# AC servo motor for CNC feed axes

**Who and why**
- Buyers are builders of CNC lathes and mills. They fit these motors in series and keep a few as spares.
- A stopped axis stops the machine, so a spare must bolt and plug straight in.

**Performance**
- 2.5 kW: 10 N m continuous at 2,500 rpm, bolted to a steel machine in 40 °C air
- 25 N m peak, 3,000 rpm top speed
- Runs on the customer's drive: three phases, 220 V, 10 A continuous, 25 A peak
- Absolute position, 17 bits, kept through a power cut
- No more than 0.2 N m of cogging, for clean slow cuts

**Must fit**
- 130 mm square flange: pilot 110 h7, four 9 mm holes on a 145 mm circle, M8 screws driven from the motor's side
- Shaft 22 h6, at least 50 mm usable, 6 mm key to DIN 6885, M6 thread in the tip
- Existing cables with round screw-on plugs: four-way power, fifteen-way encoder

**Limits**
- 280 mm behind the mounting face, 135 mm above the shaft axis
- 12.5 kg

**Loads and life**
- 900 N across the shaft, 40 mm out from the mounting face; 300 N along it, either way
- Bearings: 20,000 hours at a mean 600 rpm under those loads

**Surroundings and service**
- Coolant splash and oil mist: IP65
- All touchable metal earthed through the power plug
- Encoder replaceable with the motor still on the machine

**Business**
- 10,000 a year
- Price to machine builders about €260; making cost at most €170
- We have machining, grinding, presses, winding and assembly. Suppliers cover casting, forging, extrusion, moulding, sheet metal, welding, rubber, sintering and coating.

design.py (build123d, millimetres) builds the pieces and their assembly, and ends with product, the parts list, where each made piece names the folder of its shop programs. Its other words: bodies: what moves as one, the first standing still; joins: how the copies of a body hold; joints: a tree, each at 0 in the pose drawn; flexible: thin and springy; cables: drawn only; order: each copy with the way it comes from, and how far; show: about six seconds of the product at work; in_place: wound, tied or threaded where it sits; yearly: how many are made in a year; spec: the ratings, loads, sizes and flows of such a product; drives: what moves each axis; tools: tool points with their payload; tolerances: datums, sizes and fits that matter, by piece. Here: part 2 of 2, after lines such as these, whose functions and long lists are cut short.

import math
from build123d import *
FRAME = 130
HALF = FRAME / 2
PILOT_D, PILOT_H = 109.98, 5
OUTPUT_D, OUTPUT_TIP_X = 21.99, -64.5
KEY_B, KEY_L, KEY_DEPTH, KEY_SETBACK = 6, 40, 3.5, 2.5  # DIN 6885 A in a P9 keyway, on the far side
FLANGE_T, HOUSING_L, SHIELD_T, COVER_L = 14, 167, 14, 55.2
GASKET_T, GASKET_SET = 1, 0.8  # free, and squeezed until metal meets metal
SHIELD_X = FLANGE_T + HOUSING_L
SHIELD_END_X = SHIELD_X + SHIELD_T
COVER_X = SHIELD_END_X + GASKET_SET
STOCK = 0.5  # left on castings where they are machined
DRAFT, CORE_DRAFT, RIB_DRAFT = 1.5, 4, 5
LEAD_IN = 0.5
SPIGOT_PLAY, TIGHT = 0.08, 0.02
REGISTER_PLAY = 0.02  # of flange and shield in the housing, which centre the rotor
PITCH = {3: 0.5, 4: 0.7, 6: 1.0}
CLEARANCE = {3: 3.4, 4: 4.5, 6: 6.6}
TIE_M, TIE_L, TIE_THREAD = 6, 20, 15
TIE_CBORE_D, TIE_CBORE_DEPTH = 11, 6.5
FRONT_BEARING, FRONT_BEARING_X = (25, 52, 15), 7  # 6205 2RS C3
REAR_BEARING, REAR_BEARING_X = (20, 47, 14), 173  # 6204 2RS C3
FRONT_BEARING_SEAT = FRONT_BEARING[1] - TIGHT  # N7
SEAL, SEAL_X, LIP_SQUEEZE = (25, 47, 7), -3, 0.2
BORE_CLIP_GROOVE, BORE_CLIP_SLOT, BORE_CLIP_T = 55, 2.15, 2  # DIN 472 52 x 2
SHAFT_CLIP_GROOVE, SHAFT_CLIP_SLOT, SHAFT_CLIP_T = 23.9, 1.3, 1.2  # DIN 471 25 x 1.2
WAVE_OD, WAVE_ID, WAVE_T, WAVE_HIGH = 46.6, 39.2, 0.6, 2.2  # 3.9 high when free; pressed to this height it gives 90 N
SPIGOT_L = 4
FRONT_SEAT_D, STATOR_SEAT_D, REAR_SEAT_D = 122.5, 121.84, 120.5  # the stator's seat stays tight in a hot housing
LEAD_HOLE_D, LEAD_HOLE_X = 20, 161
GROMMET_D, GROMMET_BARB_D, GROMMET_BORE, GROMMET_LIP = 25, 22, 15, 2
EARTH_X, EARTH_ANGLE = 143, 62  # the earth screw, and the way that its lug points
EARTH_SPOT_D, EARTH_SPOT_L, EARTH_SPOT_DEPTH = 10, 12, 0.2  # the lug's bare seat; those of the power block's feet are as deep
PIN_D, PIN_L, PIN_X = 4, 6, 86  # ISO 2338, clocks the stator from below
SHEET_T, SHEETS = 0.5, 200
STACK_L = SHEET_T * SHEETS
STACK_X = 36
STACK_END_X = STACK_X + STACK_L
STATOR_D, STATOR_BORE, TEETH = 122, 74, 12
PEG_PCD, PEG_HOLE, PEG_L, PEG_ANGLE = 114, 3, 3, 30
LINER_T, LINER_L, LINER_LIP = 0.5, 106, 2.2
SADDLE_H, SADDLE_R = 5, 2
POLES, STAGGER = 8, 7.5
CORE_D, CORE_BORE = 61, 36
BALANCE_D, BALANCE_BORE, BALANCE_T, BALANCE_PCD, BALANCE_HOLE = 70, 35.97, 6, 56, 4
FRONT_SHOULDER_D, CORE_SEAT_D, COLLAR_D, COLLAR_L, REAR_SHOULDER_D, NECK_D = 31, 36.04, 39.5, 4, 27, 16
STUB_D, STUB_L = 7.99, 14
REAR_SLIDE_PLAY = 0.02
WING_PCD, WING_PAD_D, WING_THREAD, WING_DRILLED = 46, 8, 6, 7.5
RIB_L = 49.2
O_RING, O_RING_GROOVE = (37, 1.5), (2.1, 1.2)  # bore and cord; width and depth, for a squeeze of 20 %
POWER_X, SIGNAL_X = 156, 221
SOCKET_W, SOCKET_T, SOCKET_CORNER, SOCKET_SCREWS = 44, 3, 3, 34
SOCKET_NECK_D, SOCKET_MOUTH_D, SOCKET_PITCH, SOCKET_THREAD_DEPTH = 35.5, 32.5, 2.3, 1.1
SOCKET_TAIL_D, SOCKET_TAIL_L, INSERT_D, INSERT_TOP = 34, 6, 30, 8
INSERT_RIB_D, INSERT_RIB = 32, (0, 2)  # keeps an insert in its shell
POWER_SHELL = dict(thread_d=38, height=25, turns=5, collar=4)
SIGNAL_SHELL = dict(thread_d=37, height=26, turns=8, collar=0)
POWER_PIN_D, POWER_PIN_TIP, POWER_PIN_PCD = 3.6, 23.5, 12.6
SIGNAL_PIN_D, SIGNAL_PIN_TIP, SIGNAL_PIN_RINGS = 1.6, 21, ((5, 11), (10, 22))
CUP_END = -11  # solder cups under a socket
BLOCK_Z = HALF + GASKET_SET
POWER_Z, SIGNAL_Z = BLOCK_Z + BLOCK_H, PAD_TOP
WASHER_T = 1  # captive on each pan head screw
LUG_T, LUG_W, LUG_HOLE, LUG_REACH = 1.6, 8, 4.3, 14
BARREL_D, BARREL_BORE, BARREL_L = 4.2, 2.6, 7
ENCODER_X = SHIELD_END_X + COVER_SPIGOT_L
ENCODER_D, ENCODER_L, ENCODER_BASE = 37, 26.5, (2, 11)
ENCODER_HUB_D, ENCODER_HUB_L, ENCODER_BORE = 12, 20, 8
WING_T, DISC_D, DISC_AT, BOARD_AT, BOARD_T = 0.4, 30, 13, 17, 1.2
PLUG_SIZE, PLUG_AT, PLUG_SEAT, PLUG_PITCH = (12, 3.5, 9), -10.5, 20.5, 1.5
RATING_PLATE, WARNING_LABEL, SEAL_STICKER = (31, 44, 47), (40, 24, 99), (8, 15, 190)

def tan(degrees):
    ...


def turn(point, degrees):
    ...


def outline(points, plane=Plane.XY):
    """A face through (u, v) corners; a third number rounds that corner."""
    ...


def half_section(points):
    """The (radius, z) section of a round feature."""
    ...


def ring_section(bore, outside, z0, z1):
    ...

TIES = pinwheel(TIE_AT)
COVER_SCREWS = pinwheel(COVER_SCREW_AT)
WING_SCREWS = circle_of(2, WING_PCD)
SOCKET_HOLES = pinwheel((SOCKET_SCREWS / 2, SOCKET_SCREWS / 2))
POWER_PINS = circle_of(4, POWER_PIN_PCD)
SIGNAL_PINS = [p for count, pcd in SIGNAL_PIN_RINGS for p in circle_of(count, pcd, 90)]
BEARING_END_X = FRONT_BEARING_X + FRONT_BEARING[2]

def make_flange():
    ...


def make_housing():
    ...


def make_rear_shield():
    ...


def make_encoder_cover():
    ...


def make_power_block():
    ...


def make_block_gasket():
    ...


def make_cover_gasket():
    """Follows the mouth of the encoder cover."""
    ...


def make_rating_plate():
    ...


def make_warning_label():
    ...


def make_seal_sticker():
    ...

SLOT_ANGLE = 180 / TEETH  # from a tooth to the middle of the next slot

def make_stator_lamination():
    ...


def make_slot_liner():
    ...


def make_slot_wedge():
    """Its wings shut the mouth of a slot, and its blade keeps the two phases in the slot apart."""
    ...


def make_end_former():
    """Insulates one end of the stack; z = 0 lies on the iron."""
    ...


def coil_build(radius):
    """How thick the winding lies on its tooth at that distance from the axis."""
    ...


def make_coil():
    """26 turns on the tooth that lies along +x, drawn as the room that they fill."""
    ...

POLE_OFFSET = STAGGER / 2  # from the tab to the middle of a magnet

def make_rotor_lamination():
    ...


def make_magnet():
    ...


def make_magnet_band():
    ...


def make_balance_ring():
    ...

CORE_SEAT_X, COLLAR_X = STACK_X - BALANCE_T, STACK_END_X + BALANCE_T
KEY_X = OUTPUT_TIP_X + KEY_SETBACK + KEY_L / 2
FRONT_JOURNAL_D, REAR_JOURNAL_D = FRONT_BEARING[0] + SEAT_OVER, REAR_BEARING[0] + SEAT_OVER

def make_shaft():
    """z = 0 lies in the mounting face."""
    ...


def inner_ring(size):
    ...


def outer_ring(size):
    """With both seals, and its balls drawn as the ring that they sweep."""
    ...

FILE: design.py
def make_shaft_seal():
    r, h, w = SEAL[0] / 2, (SEAL[1] - SEAL[0]) / 2, SEAL[2]
    case = [(0.93, 0), (1, 0.1), (1, 0.9), (0.93, 1), (0.76, 1), (0.72, 0.95), (0.72, 0.28)]
    lips = [(0.3, 0.28), (0.25, 0.42), (0.3, 0.56), (0.42, 0.6), (0.42, 0.72), (0.3, 0.76), (0.36, 0.88), (0.3, 0.95), (0.23, 0.95), (0, 0.72), (0.205, 0.28), (0.21, 0.18),
            (0, 0.1), (0, 0.04), (0.22, 0.02), (0.3, 0), (0.5, 0), (0.55, 0.07), (0.65, 0.07), (0.7, 0)]
    with BuildPart() as seal:
        revolve(half_section([(r + a * h, b * w) for a, b in case] + [(r + (a * w or -LIP_SQUEEZE), b * w) for a, b in lips]), Axis.Z)
    return seal.part


def make_o_ring():
    bore, cord = O_RING
    with BuildPart() as ring:
        Torus((bore + cord) / 2, cord / 2)
    return ring.part


def make_grommet():
    """z = 0 lies on the housing; the barb inside is bent to the bore."""
    bore, motor_axis = REAR_SEAT_D / 2, Location((0, 0, -HALF), (0, 90, 0))
    with BuildPart() as grommet:
        revolve(ring_section(GROMMET_BORE, GROMMET_BARB_D, -HALF / 4, 0), Axis.Z)
        with Locations(motor_axis):
            Cylinder(bore, GROMMET_D, mode=Mode.INTERSECT)
        # sleeve and outer lip
        revolve(half_section([(GROMMET_BORE / 2, -HALF / 4), (LEAD_HOLE_D / 2, -HALF / 4), (LEAD_HOLE_D / 2, 0), (GROMMET_D / 2, 0), (GROMMET_D / 2, GROMMET_LIP, 1), (GROMMET_BORE / 2, GROMMET_LIP, 1)]), Axis.Z)
        with Locations(motor_axis):
            Cylinder(bore - GROMMET_LIP, GROMMET_D, mode=Mode.SUBTRACT)
    return grommet.part


def make_bore_circlip():
    outer, lug, band, hole, gap = BORE_CLIP_GROOVE / 2, 6.7, 4.7, 2.5, 7.6
    with BuildPart() as ring:
        with BuildSketch():
            Circle(outer)
            with Locations((0, -0.2 * band)):
                Circle(outer - 0.8 * band, mode=Mode.SUBTRACT)
            with Locations((0, lug / 2 - outer)):
                Rectangle(gap + 4 * hole, lug + 1)
            Circle(outer, mode=Mode.INTERSECT)
            Rectangle(gap, 2 * outer, align=(Align.CENTER, Align.MAX), mode=Mode.SUBTRACT)
            with Locations(*[(side * (gap / 2 + hole), lug - hole - outer + 0.5) for side in (-1, 1)]):
                Circle(hole / 2, mode=Mode.SUBTRACT)
        extrude(amount=BORE_CLIP_T)
    return ring.part


def make_shaft_circlip():
    inner, lug, band, hole, wide, gap = SHAFT_CLIP_GROOVE / 2, 4.4, 3, 2, 4, 4.2
    across = (gap + wide) / 2
    with BuildPart() as ring:
        with BuildSketch():
            with Locations((0, 0.2 * band)):
                Circle(inner + 0.8 * band)
            with Locations((-across, -0.6 * inner), (across, -0.6 * inner)):
                Rectangle(wide, inner + lug, align=(Align.CENTER, Align.MAX))
            Circle(inner + lug, mode=Mode.INTERSECT)
            Circle(inner, mode=Mode.SUBTRACT)
            Rectangle(gap, inner + 2 * lug, align=(Align.CENTER, Align.MAX), mode=Mode.SUBTRACT)
            down = math.sqrt((inner + lug - hole) ** 2 - across**2)
            with Locations((-across, -down), (across, -down)):
                Circle(hole / 2, mode=Mode.SUBTRACT)
        extrude(amount=SHAFT_CLIP_T)
    return ring.part


def make_wave_washer():
    wave, turns = (WAVE_HIGH - WAVE_T) / 2, [math.radians(10 * i) for i in range(36)]
    edges = [Edge.make_spline([(d / 2 * math.cos(a), d / 2 * math.sin(a), wave + wave * math.cos(3 * a)) for a in turns], periodic=True) for d in (WAVE_ID, WAVE_OD)]
    with BuildPart() as washer:
        extrude(Face.make_surface_from_curves(*edges), amount=WAVE_T, dir=(0, 0, 1))
    return washer.part


def make_key():
    with BuildPart() as key:
        with BuildSketch():
            SlotOverall(KEY_L, KEY_B)
        extrude(amount=KEY_B)
        chamfer(key.edges().group_by(Axis.Z)[0] + key.edges().group_by(Axis.Z)[-1], 0.3)
    return key.part


def make_dowel_pin():
    with BuildPart() as pin:
        revolve(ring_section(0, PIN_D, 0, PIN_L), Axis.Z)
        chamfer(pin.edges().filter_by(GeomType.CIRCLE), 0.4)
    return pin.part


def cap_screw(size, length):
    """ISO 4762"""
    head, key = {4: (7, 3), 6: (10, 5)}[size]
    r, c = size / 2, size / 10
    with BuildPart() as screw:
        revolve(half_section([(0, -length), (r - c, -length), (r, c - length), (r, 0), (head / 2, 0), (head / 2, size - c), (head / 2 - c, size), (0, size)]), Axis.Z)
        with BuildSketch(Plane.XY.offset(size)):
            RegularPolygon(key / 2, 6, major_radius=False)
        extrude(amount=-0.55 * size, mode=Mode.SUBTRACT)
    return screw.part


def pan_screw(size, length):
    """JIS B 1188 pan head with a captive spring washer; z = 0 is the washer's underside."""
    head, high = {3: (5.5, 2), 4: (7, 2.6)}[size]
    r, tip, top = size / 2, WASHER_T - length, WASHER_T + high
    with BuildPart() as screw:
        revolve(half_section([(0, tip), (r - 0.4, tip), (r, tip + 0.4), (r, 0), (head / 2 + 0.1, 0), (head / 2 + 0.1, WASHER_T - 0.2), (head / 2 - 0.4, WASHER_T - 0.2),
                              (head / 2 - 0.4, WASHER_T), (head / 2, WASHER_T), (head / 2, top, 0.65 * high), (0, top)]), Axis.Z)
        for angle in (0, 90):
            blade = outline([(-r, top), (-r / 3, top - 0.8 * high), (r / 3, top - 0.8 * high), (r, top)], Plane.XZ.rotated((0, 0, angle)))
            extrude(blade, size / 10, both=True, mode=Mode.SUBTRACT)
    return screw.part


def socket_shell(thread_d, height, turns, collar):
    """Square-flanged circular receptacle; its coupling thread is drawn as rings."""
    crest, neck, mouth = thread_d / 2, SOCKET_NECK_D / 2, SOCKET_MOUTH_D / 2
    root, start = crest - SOCKET_THREAD_DEPTH, height - turns * SOCKET_PITCH
    foot = [(crest, SOCKET_T), (crest, SOCKET_T + collar - 0.4), (crest - 0.4, SOCKET_T + collar), (neck, SOCKET_T + collar)] if collar else [(neck, SOCKET_T)]
    thread = [(r, start + (k + part) * SOCKET_PITCH) for k in range(turns) for r, part in ((root, 0.1), (crest, 0.42), (crest, 0.58), (root, 0.9))]
    with BuildPart() as shell:
        with BuildSketch():
            RectangleRounded(SOCKET_W, SOCKET_W, SOCKET_CORNER)
            Circle(INSERT_D / 2, mode=Mode.SUBTRACT)
            with Locations(*SOCKET_HOLES):
                Circle(CLEARANCE[4] / 2, mode=Mode.SUBTRACT)
        extrude(amount=SOCKET_T)
        revolve(half_section([(INSERT_D / 2, -SOCKET_TAIL_L), (SOCKET_TAIL_D / 2 - LEAD_IN, -SOCKET_TAIL_L), (SOCKET_TAIL_D / 2, LEAD_IN - SOCKET_TAIL_L), (SOCKET_TAIL_D / 2, SOCKET_T), *foot,
                              (neck, start), *thread, (root - 0.2, height), (mouth + 0.3, height), (mouth, height - 0.3), (mouth, INSERT_TOP), (INSERT_D / 2, INSERT_TOP)]), Axis.Z)
        revolve(ring_section(0, INSERT_RIB_D, *INSERT_RIB), Axis.Z, mode=Mode.SUBTRACT)
        with Locations((mouth, 0, INSERT_TOP)):  # polarising key
            Box(2.4, 2.4, height - INSERT_TOP - 1.5, align=(Align.CENTER, Align.CENTER, Align.MIN))
    return shell.part


def socket_insert(pins, pin_d):
    with BuildPart() as insert:
        revolve(ring_section(0, INSERT_D, -SOCKET_TAIL_L, INSERT_TOP), Axis.Z)
        revolve(ring_section(0, INSERT_RIB_D, *INSERT_RIB), Axis.Z)
        with Locations(*pins):
            Hole(pin_d / 2)
    return insert.part


def socket_pin(diameter, tip):
    r, cup = diameter / 2, diameter / 2 + 0.3
    with BuildPart() as pin:
        revolve(half_section([(0, CUP_END), (cup, CUP_END), (cup, -SOCKET_TAIL_L), (r, -SOCKET_TAIL_L), (r, INSERT_TOP), (cup, INSERT_TOP), (r, INSERT_TOP + 2), (r, tip, 0.8 * r), (0, tip)]), Axis.Z)
    return pin.part


def make_earth_lug():
    """Ring terminal; the wire leaves along +x."""
    barrel = Plane.YZ.offset(LUG_REACH - BARREL_L).shift_origin((LUG_REACH - BARREL_L, 0, BARREL_D / 2))
    with BuildPart() as lug:
        with BuildSketch():
            Circle(LUG_W / 2)
            Rectangle(LUG_W / 2 + 0.1, LUG_W, align=(Align.MIN, Align.CENTER))
            Circle(LUG_HOLE / 2, mode=Mode.SUBTRACT)
        extrude(amount=LUG_T)
        # the flat palm opens into the barrel
        with BuildSketch(Plane.YZ.offset(LUG_W / 2)):
            RectangleRounded(LUG_W, LUG_T, 0.3, align=(Align.CENTER, Align.MIN))
        with BuildSketch(barrel):
            RectangleRounded(BARREL_D, BARREL_D, BARREL_D / 2 - 0.02)
        loft()
        with BuildSketch(barrel):
            Circle(BARREL_D / 2)
            Circle(BARREL_BORE / 2, mode=Mode.SUBTRACT)
        extrude(amount=BARREL_L)
    return lug.part


def make_encoder_body():
    """Bearing body with its spring wing; z = 0 lies on the shield's pads."""
    r, (front, back) = ENCODER_D / 2, ENCODER_BASE
    with BuildPart() as body:
        with BuildSketch():
            Circle(r - 1)
            SlotCenterToCenter(WING_PCD, WING_PAD_D)
            Circle(r - 6, mode=Mode.SUBTRACT)
            with Locations(*WING_SCREWS):
                Circle(CLEARANCE[3] / 2, mode=Mode.SUBTRACT)
        extrude(amount=WING_T)
        with Locations((0, r - 3.5, 0), (0, 3.5 - r, 0)):
            Cylinder(2, front, align=(Align.CENTER, Align.CENTER, Align.MIN))
        revolve(half_section([(ENCODER_HUB_D / 2 + 0.02, front), (r, front), (r, back), (r - 1, back), (r - 1, BOARD_AT), (r - 2.5, BOARD_AT), (r - 2.5, back), (ENCODER_HUB_D / 2 + 0.02, back)]), Axis.Z)
    return body.part


def make_encoder_hub():
    """Hollow shaft with the code disc."""
    r, bore = ENCODER_HUB_D / 2, ENCODER_BORE / 2
    with BuildPart() as hub:
        revolve(half_section([(bore + LEAD_IN, 0), (r, 0), (r, ENCODER_BASE[1] + 0.05), (r + 3, ENCODER_BASE[1] + 0.05), (r + 3, DISC_AT), (DISC_D / 2, DISC_AT), (DISC_D / 2, DISC_AT + 1), (r, DISC_AT + 1), (r, ENCODER_HUB_L),
                              (CLEARANCE[4] / 2, ENCODER_HUB_L), (CLEARANCE[4] / 2, STUB_L), (bore, STUB_L), (bore, LEAD_IN)]), Axis.Z)
    return hub.part


def make_encoder_board():
    """The encoder's own board: light sensor toward the disc; processor, line driver and keyed header behind."""
    top, up = BOARD_AT + BOARD_T, (Align.CENTER, Align.CENTER, Align.MIN)
    with BuildPart() as board:
        revolve(ring_section(ENCODER_HUB_D + 1, ENCODER_D - 2, BOARD_AT, top), Axis.Z)
        with Locations((0, 12, DISC_AT + 1.4)):
            Box(7, 5, BOARD_AT - DISC_AT - 1.4, align=up)
        with Locations((0, 11.5, top)):
            Box(8, 8, 1.4, align=up)
        with Locations((11.5, 0, top), (-11.5, 0, top)):
            Box(4, 5, 1.6, align=up)
        with Locations((0, PLUG_AT, top)):
            Box(PLUG_SIZE[0] + 2, PLUG_SIZE[1] + 2, ENCODER_L - top, align=up)
        with Locations((0, PLUG_AT, PLUG_SEAT)):
            Box(*PLUG_SIZE, align=up, mode=Mode.SUBTRACT)
            with Locations((2, -PLUG_SIZE[1] / 2, 0)):
                Box(2, 1, PLUG_SIZE[2], align=up, mode=Mode.SUBTRACT)
    return board.part


def make_encoder_cap():
    r = ENCODER_D / 2
    with BuildPart() as cap:
        revolve(half_section([(r - 1, ENCODER_BASE[1]), (r, ENCODER_BASE[1]), (r, ENCODER_L, 1), (4.5, ENCODER_L), (4.5, ENCODER_L - 1), (r - 1, ENCODER_L - 1)]), Axis.Z)
        with Locations((0, PLUG_AT, ENCODER_L)):
            Box(PLUG_SIZE[0] + 2.4, PLUG_SIZE[1] + 2.4, 4, mode=Mode.SUBTRACT)
    return cap.part


def make_encoder_plug():
    up = (Align.CENTER, Align.CENTER, Align.MIN)
    with BuildPart() as plug:
        Box(PLUG_SIZE[0] + TIGHT, *PLUG_SIZE[1:], align=up)
        with Locations((2, -PLUG_SIZE[1] / 2, 0)):  # key
            Box(2, 1, PLUG_SIZE[2], align=up)
        chamfer(plug.edges().group_by(Axis.Z)[0], 0.2)
    return plug.part


# ======================================================================== places
def along(x, turned=0, flipped=False):
    """A round piece on the motor's axis; flipped, its z points to the front."""
    return Location(Plane((x, 0, HALF), x_dir=(0, 1, 0), z_dir=(1, 0, 0))) * Rot(Z=turned) * Rot(X=180 * flipped)


def above(x, height, y=0):
    return Location((x, y, HALF + height))


def point(x, radius, angle):
    y, z = turn((radius, 0), angle)
    return [x, y, HALF + z]


SQUEEZE = (GASKET_T - GASKET_SET) / 2
STICKER_INSET = (SEAL_STICKER[2] - SHIELD_X + STOCK) * tan(DRAFT)

if __name__ == "__main__":
    stator_sheet, rotor_sheet, former, liner, coil, magnet = make_stator_lamination(), make_rotor_lamination(), make_end_former(), make_slot_liner(), make_coil(), make_magnet()
    wedge, balance_ring, o_ring, tie_screw = make_slot_wedge(), make_balance_ring(), make_o_ring(), cap_screw(TIE_M, TIE_L)
    power_pin, signal_pin = socket_pin(POWER_PIN_D, POWER_PIN_TIP), socket_pin(SIGNAL_PIN_D, SIGNAL_PIN_TIP)
    block_screw, pad_screw, cover_screw, wing_screw = pan_screw(4, 40), pan_screw(4, 10), pan_screw(4, 60), pan_screw(3, 6)
    assembly = Compound(children=[
        along(FLANGE_T) * make_housing(),  # Housing-1
        along(0) * make_flange(),  # Flange-1
        along(SHIELD_X) * make_rear_shield(),  # Rear shield-1
        along(COVER_X) * make_encoder_cover(),  # Encoder cover-1
        above(POWER_X, BLOCK_Z) * make_power_block(),  # Power block-1
        *[along(STACK_X + k * SHEET_T) * stator_sheet for k in range(SHEETS)],  # Stator lamination
        along(STACK_X, 2 * PEG_ANGLE, True) * former,  # End former-1
        along(STACK_END_X) * former,  # End former-2
        *[along(STACK_X + (STACK_L - LINER_L) / 2, (2 * k + 1) * SLOT_ANGLE) * liner for k in range(TEETH)],  # Slot liner
        *[along(STACK_X + STACK_L / 2, 2 * k * SLOT_ANGLE) * coil for k in range(TEETH)],  # Coil
        *[along(STACK_X + (STACK_L - LINER_L) / 2, (2 * k + 1) * SLOT_ANGLE) * wedge for k in range(TEETH)],  # Slot wedge
        Location((PIN_X, 0, 0)) * make_dowel_pin(),  # Stator pin-1
        along(0) * make_shaft(),  # Shaft-1
        *[along(STACK_X + (k + (k >= SHEETS / 2)) * SHEET_T, 0, k >= SHEETS / 2) * rotor_sheet for k in range(SHEETS)],  # Rotor lamination
        *[along(STACK_X + STACK_L * (2 + way) / 4, 360 * k / POLES - way * POLE_OFFSET) * magnet for way in (-1, 1) for k in range(POLES)],  # Magnet
        along(STACK_X) * make_magnet_band(),  # Magnet band-1
        *[along(x) * balance_ring for x in (CORE_SEAT_X, STACK_END_X)],  # Balance ring
        Location(Plane(point(KEY_X, OUTPUT_D / 2 - KEY_DEPTH, 0), x_dir=(1, 0, 0), z_dir=(0, 1, 0))) * make_key(),  # Key-1
        along(FRONT_BEARING_X) * inner_ring(FRONT_BEARING),  # Front bearing inner ring-1
        along(FRONT_BEARING_X) * outer_ring(FRONT_BEARING),  # Front bearing outer ring-1
        along(REAR_BEARING_X) * inner_ring(REAR_BEARING),  # Rear bearing inner ring-1
        along(REAR_BEARING_X) * outer_ring(REAR_BEARING),  # Rear bearing outer ring-1
        along(BEARING_END_X) * make_bore_circlip(),  # Bore circlip-1
        along(FRONT_BEARING_X - SHAFT_CLIP_T) * make_shaft_circlip(),  # Shaft circlip-1
        along(REAR_BEARING_X + REAR_BEARING[2]) * make_wave_washer(),  # Wave washer-1
        along(SEAL_X) * make_shaft_seal(),  # Shaft seal-1
        along(SHIELD_END_X - SQUEEZE) * make_cover_gasket(),  # Cover gasket-1
        *[along(TIE_CBORE_DEPTH) * Location((*p, 0), (180, 0, 0)) * tie_screw for p in TIES],  # Housing screw
        *[along(SHIELD_END_X - TIE_CBORE_DEPTH) * Pos(*p) * tie_screw for p in TIES],  # Housing screw
        *[along(COVER_X + RIB_L) * Pos(*p) * cover_screw for p in COVER_SCREWS],  # Cover screw
        along(ENCODER_X) * make_encoder_body(),  # Encoder body-1
        along(ENCODER_X) * make_encoder_hub(),  # Encoder hub-1
        along(ENCODER_X) * make_encoder_board(),  # Encoder board-1
        along(ENCODER_X) * make_encoder_cap(),  # Encoder cap-1
        along(ENCODER_X + PLUG_SEAT) * Pos(0, PLUG_AT) * make_encoder_plug(),  # Encoder plug-1
        along(ENCODER_X + ENCODER_HUB_L) * cap_screw(4, 16),  # Encoder screw-1
        *[along(ENCODER_X + WING_T) * Pos(*p) * wing_screw for p in WING_SCREWS],  # Wing screw
        above(LEAD_HOLE_X, HALF) * make_grommet(),  # Grommet-1
        above(EARTH_X, HALF - EARTH_SPOT_DEPTH) * Rot(Z=EARTH_ANGLE) * make_earth_lug(),  # Earth lug-1
        above(EARTH_X, HALF - EARTH_SPOT_DEPTH + LUG_T) * pan_screw(4, 8),  # Earth screw-1
        above(POWER_X, HALF - SQUEEZE) * make_block_gasket(),  # Block gasket-1
        *[above(x, z - O_RING_GROOVE[1] / 2) * o_ring for x, z in ((POWER_X, POWER_Z), (SIGNAL_X, SIGNAL_Z))],  # Socket O-ring
        above(POWER_X, POWER_Z) * Rot(Z=90) * socket_shell(**POWER_SHELL),  # Power socket shell-1
        above(POWER_X, POWER_Z) * socket_insert(POWER_PINS, POWER_PIN_D),  # Power socket insert-1
        *[above(POWER_X + u, POWER_Z, v) * power_pin for u, v in POWER_PINS],  # Power pin
        *[above(POWER_X + u, POWER_Z + SOCKET_T, v) * block_screw for u, v in SOCKET_HOLES],  # Block screw
        above(SIGNAL_X, SIGNAL_Z) * Rot(Z=90) * socket_shell(**SIGNAL_SHELL),  # Encoder socket shell-1
        above(SIGNAL_X, SIGNAL_Z) * socket_insert(SIGNAL_PINS, SIGNAL_PIN_D),  # Encoder socket insert-1
        *[above(SIGNAL_X + u, SIGNAL_Z, v) * signal_pin for u, v in SIGNAL_PINS],  # Signal pin
        *[above(SIGNAL_X + u, SIGNAL_Z + SOCKET_T, v) * pad_screw for u, v in SOCKET_HOLES],  # Socket screw
        above(RATING_PLATE[2], HALF) * make_rating_plate(),  # Rating plate-1
        Location((WARNING_LABEL[2], -HALF, HALF), (90, 0, 0)) * make_warning_label(),  # Warning label-1
        Location((SEAL_STICKER[2], STICKER_INSET - HALF, HALF), (90, DRAFT, 0)) * make_seal_sticker(),  # Seal sticker-1
    ])


# ======================================================================== wiring
FRONT, REAR, UP, DOWN = [-1, 0, 0], [1, 0, 0], [0, 0, 1], [0, 0, -1]
PHASES = ((60, 43, "red"), (90, 46.5, "yellow"), (120, 50, "blue"))  # U, V, W: first coil, radius of its links, colour
LEAD_D, SLEEVE_D = 2.4, 2  # 1.5 mm2 silicone wire; a coil's own wire in glass sleeving
TAIL_ANGLE, LINK_X, STAR_X = 5, STACK_END_X + 18, STACK_END_X + 22
LOOP_X, LOOP_ANGLE = (STACK_END_X + 38, STACK_END_X + 22), 140  # a lead's way out and back, and where it turns
EARTH_LOOP = ((16.5, 86, 0.5), (15.5, 0, 4), (15.5, -70, 6))  # radius, angle and rise, round the middle of the block
SIGNAL_BEND, SIGNAL_DROP = 5, 36  # the loop behind the encoder: radius of its bends, and how far it hangs below the axis


def coil_end(radius, angle):
    """Where a tail leaves the rear end turn of a coil."""
    return point(STACK_END_X + SADDLE_H + coil_build(radius), radius, angle)


def round_about(x, radius, angle, way=1):
    return ["stator", point(x, radius, angle), [0, *turn((0, way), angle)]]


def wire(d, finish, *through):
    return {"d": d, "finish": finish, "through": list(through)}


def phase_link(radius, coil):
    """From the finish of one coil to the start of the next of its phase."""
    start, end = coil + TAIL_ANGLE, coil + 90 - TAIL_ANGLE
    return wire(SLEEVE_D, "white plastic", ["stator", coil_end(radius, start), REAR], *[round_about(LINK_X, radius, a) for a in (start + 11, coil + 45, end - 11)], ["stator", coil_end(radius, end), FRONT])


def star_link(phase, way):
    """From the finish of an outer phase to that of the middle one."""
    (first, radius, _), (middle, star_radius, _) = phase, PHASES[1]
    start, end = first + 270 + TAIL_ANGLE, middle + 270 + TAIL_ANGLE
    return wire(SLEEVE_D, "white plastic", ["stator", coil_end(radius, start), REAR], round_about(STAR_X, (radius + star_radius) / 2, (start + end) / 2, way), ["stator", coil_end(star_radius, end), FRONT])


def phase_lead(phase, pin):
    """From a solder cup through the grommet to a coil, in a loop that lets the socket be lifted; it is laced to the links."""
    (first, radius, colour), (out, back) = phase, LOOP_X
    end, bend = first - TAIL_ANGLE, math.degrees((out - back) / 2 / radius)
    return wire(LEAD_D, colour + " plastic", ["stator", [POWER_X + pin[0], pin[1], HALF + POWER_Z + CUP_END], DOWN], ["stator", [LEAD_HOLE_X + 3, 0.55 * pin[1], FRAME - 3], DOWN],
                round_about(out - 3, radius, 110), round_about(out, radius, LOOP_ANGLE), ["stator", point((out + back) / 2, radius, LOOP_ANGLE + bend), FRONT],
                *[round_about(back, radius, a, -1) for a in (LOOP_ANGLE, *range(LOOP_ANGLE - 35, end + 25, -35), end + 14)], ["stator", coil_end(radius, end), FRONT])


def earth_lead(pin):
    """From the lug, once round the inside of the block, to a solder cup."""
    (u, v), z = turn((LUG_REACH, 0), EARTH_ANGLE), FRAME - EARTH_SPOT_DEPTH + BARREL_D / 2
    loop = [["stator", [POWER_X + turn((radius, 0), a)[0], turn((radius, 0), a)[1], z + rise], [*turn((0, -1), a), 0.1]] for radius, a, rise in EARTH_LOOP]
    return wire(LEAD_D, "green plastic", ["stator", [EARTH_X + u, v, z], [*turn((1, 0), EARTH_ANGLE), 0]], *loop, ["stator", [POWER_X + pin[0], -9, z + 8], [-0.3, 1, 0.15]],
                ["stator", [POWER_X + pin[0], pin[1], HALF + POWER_Z + CUP_END], UP])


def signal_wire(k, pin, colour):
    """From the encoder's plug to a solder cup, in a loop that lets the cover be drawn off and the socket be lifted."""
    y, plug_end, r = (k - 3) * PLUG_PITCH, ENCODER_X + PLUG_SEAT + PLUG_SIZE[2], SIGNAL_BEND
    loop = [(0, PLUG_AT, REAR), (r, PLUG_AT - r, DOWN), (r, r - SIGNAL_DROP, DOWN), (2 * r, -SIGNAL_DROP, REAR), (3 * r, r - SIGNAL_DROP, UP), (3 * r, 16, UP)]
    return wire(1, colour + " plastic", *[["stator", [plug_end + back, y, HALF + height], way] for back, height, way in loop],
                ["stator", [SIGNAL_X + pin[0], pin[1], HALF + SIGNAL_Z + CUP_END - 8], UP], ["stator", [SIGNAL_X + pin[0], pin[1], HALF + SIGNAL_Z + CUP_END], UP])


def copies(name, count, first=1):
    return [f"{name}-{k}" for k in range(first, first + count)]


def one_by_one(names, way, travel):
    return [{"put": [n], "from": way, "travel": travel} for n in names]


def pan_screws(size, length, grams):
    return {"bought": f"pan head screw JIS B 1188 M{size}x{length} with captive spring washer", "material": "steel", "finish": "nickel", "grams": grams,
            "threads": [{"male": True, "d": size, "pitch": PITCH[size], "from": [0, 0, 0], "to": [0, 0, WASHER_T - length]}]}


STATOR_SHEETS, ROTOR_SHEETS = copies("Stator lamination", SHEETS), copies("Rotor lamination", SHEETS)
LINERS, WEDGES, COILS, MAGNETS = copies("Slot liner", TEETH), copies("Slot wedge", TEETH), copies("Coil", TEETH), copies("Magnet", 2 * POLES)
ENCODER = "absolute encoder 17 bit, 37 x 26.5, hollow shaft 8, wing mount, 5 V 150 mA, for servo motors, -20 to 120 C"
POWER_SOCKET = "circular flange socket 44 x 44, 4 pins, 500 V 25 A, IP65"
SIGNAL_SOCKET = "circular flange socket 44 x 44, 15 pins, 250 V 5 A, IP65"
USED_PINS = sorted((SIGNAL_PINS[k] for k in (10, 11, 3, 4, 13, 0, 5)), key=lambda p: p[1])
SIGNAL_COLOURS = ("red", "black", "blue", "purple", "brown", "grey", "white")  # 5 V, 0 V, data +, data -, battery +, battery -, screen

product = {
    "name": "AC servo motor, 130 frame, 10 N m",
    "yearly": 10000,
    "pieces": {
        "Housing": {"folder": "housing", "material": "aluminium 6063-T6", "finish": "black anodised"},
        "Flange": {"folder": "flange", "material": "aluminium A380", "finish": "aluminium", "inside": "black paint"},  # painted black all over but for its machined faces
        "Rear shield": {"folder": "rear_shield", "material": "aluminium A380", "finish": "black paint"},
        "Encoder cover": {"folder": "encoder_cover", "material": "aluminium A380", "finish": "black paint"},
        "Power block": {"folder": "power_block", "material": "aluminium A380", "finish": "black paint"},
        "Shaft": {"folder": "shaft", "material": "steel C45", "finish": "bright steel"},
        "Stator lamination": {"folder": "stator_lamination", "material": "electrical steel M400-50A", "finish": "steel"},
        "Rotor lamination": {"folder": "rotor_lamination", "material": "electrical steel M400-50A", "finish": "steel"},
        "End former": {"folder": "end_former", "material": "PPS-GF40", "finish": "#d8c98a plastic"},
        "Slot liner": {"folder": "slot_liner", "material": "PPS", "finish": "white plastic"},
        "Slot wedge": {"folder": "slot_wedge", "material": "PPS", "finish": "white plastic"},
        "Balance ring": {"folder": "balance_ring", "material": "brass C360", "finish": "brass"},
        "Block gasket": {"folder": "block_gasket", "material": "rubber HNBR", "finish": "black rubber"},
        "Cover gasket": {"folder": "cover_gasket", "material": "rubber HNBR", "finish": "black rubber"},
        "Rating plate": {"folder": "rating_plate", "material": "PET", "finish": "#d5dde0 plastic"},
        "Warning label": {"folder": "warning_label", "material": "PET", "finish": "white plastic"},  # printed with the hot-surface sign
        "Seal sticker": {"folder": "seal_sticker", "material": "PET", "finish": "white plastic"},
        "Coil": {"bought": "enamelled copper winding wire 2 x 0.9, class F, 26 turns", "material": "copper", "finish": "copper", "grams": 80},
        "Magnet": {"bought": "arc magnet NdFeB N38SH 23 x 5 x 49.8", "material": "NdFeB", "finish": "nickel", "grams": 34},  # magnetised on the rotor, north and south outward in turn
        "Magnet band": {"bought": "aramid cord wetted with epoxy, wound 0.5 thick", "material": "aramid", "finish": "#c9a93c plastic", "grams": 15},
        "Key": {"bought": "parallel key DIN6885 A 6 x 6 x 40, steel C45", "material": "steel C45", "finish": "bright steel", "grams": 11},
        "Stator pin": {"bought": "ISO2338 4x6"},
        # both bearings are sealed (2RS) and greased for life, which their names don't say
        "Front bearing inner ring": {"bought": "BEARING 6205"},
        "Front bearing outer ring": {"bought": "BEARING 6205"},
        "Rear bearing inner ring": {"bought": "BEARING 6204"},
        "Rear bearing outer ring": {"bought": "BEARING 6204"},
        "Bore circlip": {"bought": "bore circlip DIN 472 52 x 2, groove 55 x 2.15", "material": "spring steel", "finish": "blackened spring steel", "grams": 8.8},
        "Shaft circlip": {"bought": "shaft circlip DIN 471 25 x 1.2, groove 23.9 x 1.3", "material": "spring steel", "finish": "blackened spring steel", "grams": 1.8},
        "Wave washer": {"bought": "wave spring washer for bearing 6204, 46.6 x 39.2 x 0.6, 90 N", "material": "spring steel", "finish": "bright steel", "grams": 2.3, "flexible": True},
        "Shaft seal": {"bought": "rotary shaft seal 25 x 47 x 7, type AS, fkm", "material": "rubber", "finish": "black rubber", "grams": 17},
        "Socket O-ring": {"bought": f"ORING {O_RING[0]}x{O_RING[1]}"},  # of HNBR, which the name doesn't say
        "Grommet": {"bought": "push-in silicone grommet for a 20 mm hole, 20 x 15, 5 mm panel, 180 C", "material": "silicone", "finish": "black rubber", "grams": 2.4, "flexible": True},
        "Housing screw": {"bought": f"ISO4762 M{TIE_M}x{TIE_L}", "finish": "zinc steel"},
        "Encoder screw": {"bought": "ISO4762 M4x16"},
        "Cover screw": pan_screws(4, 60, 5.7),
        "Block screw": pan_screws(4, 40, 4.1),
        "Socket screw": pan_screws(4, 10, 1.7),
        "Earth screw": pan_screws(4, 8, 1.6),
        "Wing screw": pan_screws(3, 6, 0.7),
        "Earth lug": {"bought": "bare ring terminal 2.5 mm2, M4", "material": "copper", "finish": "tin", "grams": 1.2},
        "Encoder body": {"bought": ENCODER, "material": "aluminium", "finish": "aluminium", "grams": 28},
        "Encoder hub": {"bought": ENCODER, "material": "stainless steel", "finish": "stainless steel", "grams": 14},
        "Encoder board": {"bought": ENCODER, "material": "FR4", "finish": "green plastic", "grams": 4},
        "Encoder cap": {"bought": ENCODER, "material": "PC", "finish": "black plastic", "grams": 4},
        "Encoder plug": {"bought": "keyed crimp plug, 7 ways, pitch 1.5, 1 A, 125 C", "material": "PBT-GF30 V0", "finish": "white plastic", "grams": 0.5},
        "Power socket shell": {"bought": POWER_SOCKET, "material": "aluminium", "finish": "black paint", "grams": 30},
        "Power socket insert": {"bought": POWER_SOCKET, "material": "PBT-GF30 V0", "finish": "black plastic", "grams": 14},
        "Power pin": {"bought": POWER_SOCKET, "material": "brass", "finish": "silver", "grams": 3},
        "Encoder socket shell": {"bought": SIGNAL_SOCKET, "material": "aluminium", "finish": "black paint", "grams": 29},
        "Encoder socket insert": {"bought": SIGNAL_SOCKET, "material": "PBT-GF30 V0", "finish": "black plastic", "grams": 14},
        "Signal pin": {"bought": SIGNAL_SOCKET, "material": "brass", "finish": "gold", "grams": 0.6},
    },
    "bodies": {
        "stator": ["Housing-1"],
        "rotor": ["Shaft-1", *ROTOR_SHEETS, *MAGNETS, "Magnet band-1", *copies("Balance ring", 2), "Key-1", "Front bearing inner ring-1", "Rear bearing inner ring-1",
                  "Shaft circlip-1", "Encoder hub-1", "Encoder screw-1"],
    },

    "joins": [
        *[[a, b, "glue"] for stack in (STATOR_SHEETS, ROTOR_SHEETS) for a, b in zip(stack, stack[1:])],
        # the housing is heated to 150 C and shrunk onto the core from end to end; retaining compound bonds that seat too, and seals the pin
        *[["Housing-1", sheet, "press"] for sheet in STATOR_SHEETS],
        ["Stator pin-1", "Housing-1", "press"],
        # each coil is wound round both formers, and impregnating varnish bonds all of these to each other
        ["End former-1", STATOR_SHEETS[0], "glue"], ["End former-2", STATOR_SHEETS[-1], "glue"],
        *[[liner, STATOR_SHEETS[SHEETS // 2], "glue"] for liner in LINERS],
        *[[wedge, liner, "glue"] for wedge, liner in zip(WEDGES, LINERS)],
        *[[coil, "End former-2", "tie"] for coil in COILS],
        # the core is pressed on, and the rings are shrunk on
        [ROTOR_SHEETS[0], "Shaft-1", "press"], [ROTOR_SHEETS[-1], "Shaft-1", "press"],
        *[[ring, "Shaft-1", "press"] for ring in copies("Balance ring", 2)],
        *[[magnet, ROTOR_SHEETS[SHEETS // 4 + k // POLES * SHEETS // 2], "glue"] for k, magnet in enumerate(MAGNETS)],
        ["Magnet band-1", MAGNETS[0], "tie"],  # wound wet round all sixteen, and cured
        ["Key-1", "Shaft-1", "press"],
        ["Front bearing inner ring-1", "Shaft-1", "press"], ["Rear bearing inner ring-1", "Shaft-1", "press"],
        ["Front bearing outer ring-1", "Flange-1", "press"], ["Shaft seal-1", "Flange-1", "press"],
        ["Bore circlip-1", "Flange-1", "snap"], ["Shaft circlip-1", "Shaft-1", "snap"],
        ["Encoder plug-1", "Encoder board-1", "press"], ["Grommet-1", "Housing-1", "snap"],
        # thread sealant of medium strength locks these screws, and shuts the block screws' holes, which run into the motor
        *[[screw, "Housing-1", "glue"] for screw in copies("Housing screw", 8) + copies("Block screw", 4)], ["Encoder screw-1", "Shaft-1", "glue"],
        ["Rating plate-1", "Housing-1", "glue"], ["Warning label-1", "Housing-1", "glue"], ["Seal sticker-1", "Rear shield-1", "glue"],
    ],
    "joints": [{"name": "shaft", "type": "hinge", "on": "stator", "moves": "rotor", "at": [0, 0, HALF], "axis": [1, 0, 0]}],
    "tools": [{"on": "Shaft-1", "at": [KEY_X, 0, HALF], "payload_kg": 2}],  # a motor has no rated payload; this is a coupling half or pulley
    # all twelve coils drive all sixteen magnets, at 1 N m per ampere and up to 3,000 rpm; one of each is named
    "drives": [{"joint": "shaft", "by": ["Coil-1", "Magnet-1"], "rated": 10, "peak": 25, "speed": 18000, "brake": False}],
    # Rails, both from the servo drive in its cabinet, which also holds the fuses, the overload trip and the stop circuit:
    #   3 x 220 V, 10 A rated, 25 A peak: power pins U, V, W -> 1.5 mm2 leads -> four coils in series a phase -> star point
    #   earth: the fourth power pin -> 1.5 mm2 lead -> lug and screw of its own on the bare housing -> spigots, feet and screws -> every outer metal piece
    #   5 V, 150 mA, and 3.6 V from the cable's battery: encoder socket -> seven wires -> keyed plug on the encoder's board
    "cables": [
        *[phase_lead(phase, POWER_PINS[k]) for phase, k in zip(PHASES, (1, 0, 3))],
        *[phase_link(radius, first + 90 * k) for first, radius, _ in PHASES for k in range(3)],
        star_link(PHASES[0], 1), star_link(PHASES[2], -1),
        earth_lead(POWER_PINS[2]),
        *[signal_wire(k, pin, colour) for k, (pin, colour) in enumerate(zip(USED_PINS, SIGNAL_COLOURS))],
    ],
    "order": [
        {"group": "wound stator", "steps": [
            {"put": STATOR_SHEETS[:1]}, *one_by_one(STATOR_SHEETS[1:], REAR, 1),
            {"put": LINERS, "from": REAR, "travel": 110},
            {"put": ["End former-1"], "from": FRONT, "travel": 15}, {"put": ["End former-2"], "from": REAR, "travel": 15},
            {"put": COILS, "in_place": "wound"},
            {"put": WEDGES, "from": REAR, "travel": 120}]},
        {"group": "flange", "steps": [
            {"put": ["Flange-1"]},
            {"put": ["Front bearing inner ring-1", "Front bearing outer ring-1"], "from": REAR, "travel": 25},
            {"put": ["Bore circlip-1"], "from": REAR, "travel": 10}]},
        {"group": "rotor core", "steps": [{"put": ROTOR_SHEETS[:1]}, *one_by_one(ROTOR_SHEETS[1:], REAR, 1)]},
        {"group": "rotor", "steps": [
            {"put": ["Shaft-1"]},
            *one_by_one(["Balance ring-2", "@rotor core", "Balance ring-1"], FRONT, 210),
            *[{"put": [magnet], "from": [0, *turn((1, 0), 360 * k / POLES + (1 - 2 * (k // POLES)) * POLE_OFFSET)], "travel": 10} for k, magnet in enumerate(MAGNETS)],
            {"put": ["Magnet band-1"], "in_place": "wound"},
            {"put": ["Rear bearing inner ring-1", "Rear bearing outer ring-1"], "from": REAR, "travel": 45},
            {"put": ["@flange"], "from": FRONT, "travel": 100},
            {"put": ["Shaft circlip-1"], "from": FRONT, "travel": 75},
            {"put": ["Shaft seal-1"], "from": FRONT, "travel": 75}]},
        {"group": "shield", "steps": [
            {"put": ["Rear shield-1"]},
            {"put": ["Wave washer-1"], "from": FRONT, "travel": 22}]},
        {"put": ["Housing-1"]},
        {"put": ["@wound stator"], "from": FRONT, "travel": 140},
        {"put": ["Stator pin-1"], "from": DOWN, "travel": 10},
        {"put": ["Grommet-1"], "from": UP, "travel": 12},
        {"put": ["@rotor"], "from": FRONT, "travel": 205},  # a fixture guides the magnets in; both ends of the housing get liquid sealant, which is not drawn
        {"put": copies("Housing screw", 4), "from": FRONT, "travel": 30},
        {"put": ["@shield"], "from": REAR, "travel": 48},
        {"put": copies("Housing screw", 4, 5), "from": REAR, "travel": 30},
        *one_by_one(["Earth lug-1", "Earth screw-1", "Block gasket-1", "Power block-1", "Socket O-ring-1"], UP, 20),
        {"put": ["Power socket shell-1", "Power socket insert-1", *copies("Power pin", 4)], "from": UP, "travel": 20},
        {"put": copies("Block screw", 4), "from": UP, "travel": 65},
        {"put": ["Encoder body-1", "Encoder hub-1", "Encoder board-1", "Encoder cap-1"], "from": REAR, "travel": 20},
        {"put": ["Encoder screw-1", *copies("Wing screw", 2)], "from": REAR, "travel": 35},
        {"put": ["Encoder plug-1"], "from": REAR, "travel": 10},
        *one_by_one(["Cover gasket-1", "Encoder cover-1"], REAR, 45),
        {"put": copies("Cover screw", 4), "from": REAR, "travel": 70},
        {"put": ["Socket O-ring-2"], "from": UP, "travel": 10},
        {"put": ["Encoder socket shell-1", "Encoder socket insert-1", *copies("Signal pin", len(SIGNAL_PINS))], "from": UP, "travel": 20},
        {"put": copies("Socket screw", 4), "from": UP, "travel": 40},
        {"put": ["Key-1"], "from": [0, 1, 0], "travel": 10},
        {"put": ["Rating plate-1"], "from": UP, "travel": 10},
        {"put": ["Warning label-1", "Seal sticker-1"], "from": [0, -1, 0], "travel": 10},
    ],
    "show": [{"move": {"shaft": 90}, "seconds": 1}, {"move": {"shaft": 270}, "seconds": 1}, {"move": {"shaft": -180}, "seconds": 1.5}, {"move": {"shaft": 1080}, "seconds": 2.5, "steady": True}],
    # Bands are [under, over] on the size as drawn. The dies of the sheets wear toward a tighter fit.
    "tolerances": {
        "Housing": {"features": [
            {"at": [FRONT_SEAT_D / 2, 0, SPIGOT_L / 2], "size": "JS6"},
            {"at": [STATOR_SEAT_D / 2, 0, PIN_X - FLANGE_T], "size": "JS6", "position": 0.025},
            {"at": [REAR_SEAT_D / 2, 0, HOUSING_L - SPIGOT_L / 2], "size": "JS6", "position": 0.025}]},
        "Flange": {"features": [
            {"at": [PILOT_D / 2, 0, -PILOT_H / 2], "size": [-0.015, 0.02]},  # 110 h7
            {"at": [(FRONT_SEAT_D - REGISTER_PLAY) / 2, 0, FLANGE_T + SPIGOT_L / 2], "size": "js6"},
            {"at": [FRONT_BEARING_SEAT / 2, 0, FRONT_BEARING_X + FRONT_BEARING[2] / 2], "size": [-0.019, 0.011], "position": 0.025}]},  # 52 N7
        "Rear shield": {"features": [
            {"at": [(REAR_SEAT_D - REGISTER_PLAY) / 2, 0, -SPIGOT_L / 2], "size": "js6"},
            {"at": [(REAR_BEARING[1] + REAR_SLIDE_PLAY) / 2, 0, 0], "size": [-0.02, 0.005], "position": 0.025}]},  # 47 H7
        "Shaft": {"features": [
            {"at": [-OUTPUT_D / 2, 0, KEY_X], "size": [-0.003, 0.01]},  # 22 h6
            {"at": [-FRONT_JOURNAL_D / 2, 0, FRONT_BEARING_X + FRONT_BEARING[2] / 2], "size": [-0.008, 0.001]},  # 25 k5
            {"at": [-CORE_SEAT_D / 2, 0, STACK_X + STACK_L / 2], "size": "js5"},
            {"at": [-REAR_JOURNAL_D / 2, 0, REAR_BEARING_X + REAR_BEARING[2] / 2], "size": [-0.008, 0.001]},  # 20 k5
            {"at": [-STUB_D / 2, 0, ENCODER_X + STUB_L / 2], "size": [-0.001, 0.005]}]},  # 8 g5
        "Stator lamination": {"features": [{"at": [*turn((STATOR_D / 2, 0), 45), SHEET_T / 2], "size": [-0.02, 0.09]}]},
        "Rotor lamination": {"features": [{"at": [-CORE_BORE / 2, 0, SHEET_T / 2], "size": [-0.05, 0.02]}]},
        "Balance ring": {"features": [{"at": [BALANCE_BORE / 2, 0, BALANCE_T / 2], "size": [0, 0.02]}]},
    },
    "spec": {"grams": 11600, "volts": 220, "watts": 2500, "ip": 65, "mates": [["Flange-1", "PCD 145"], ["Shaft-1", "M6"]],
             "loads": [{"joint": "shaft", "newton_metres": 25}, {"on": "Shaft-1", "newtons": 900, "way": [0, 0, -1], "at": [KEY_X, 0, HALF]}]},
}
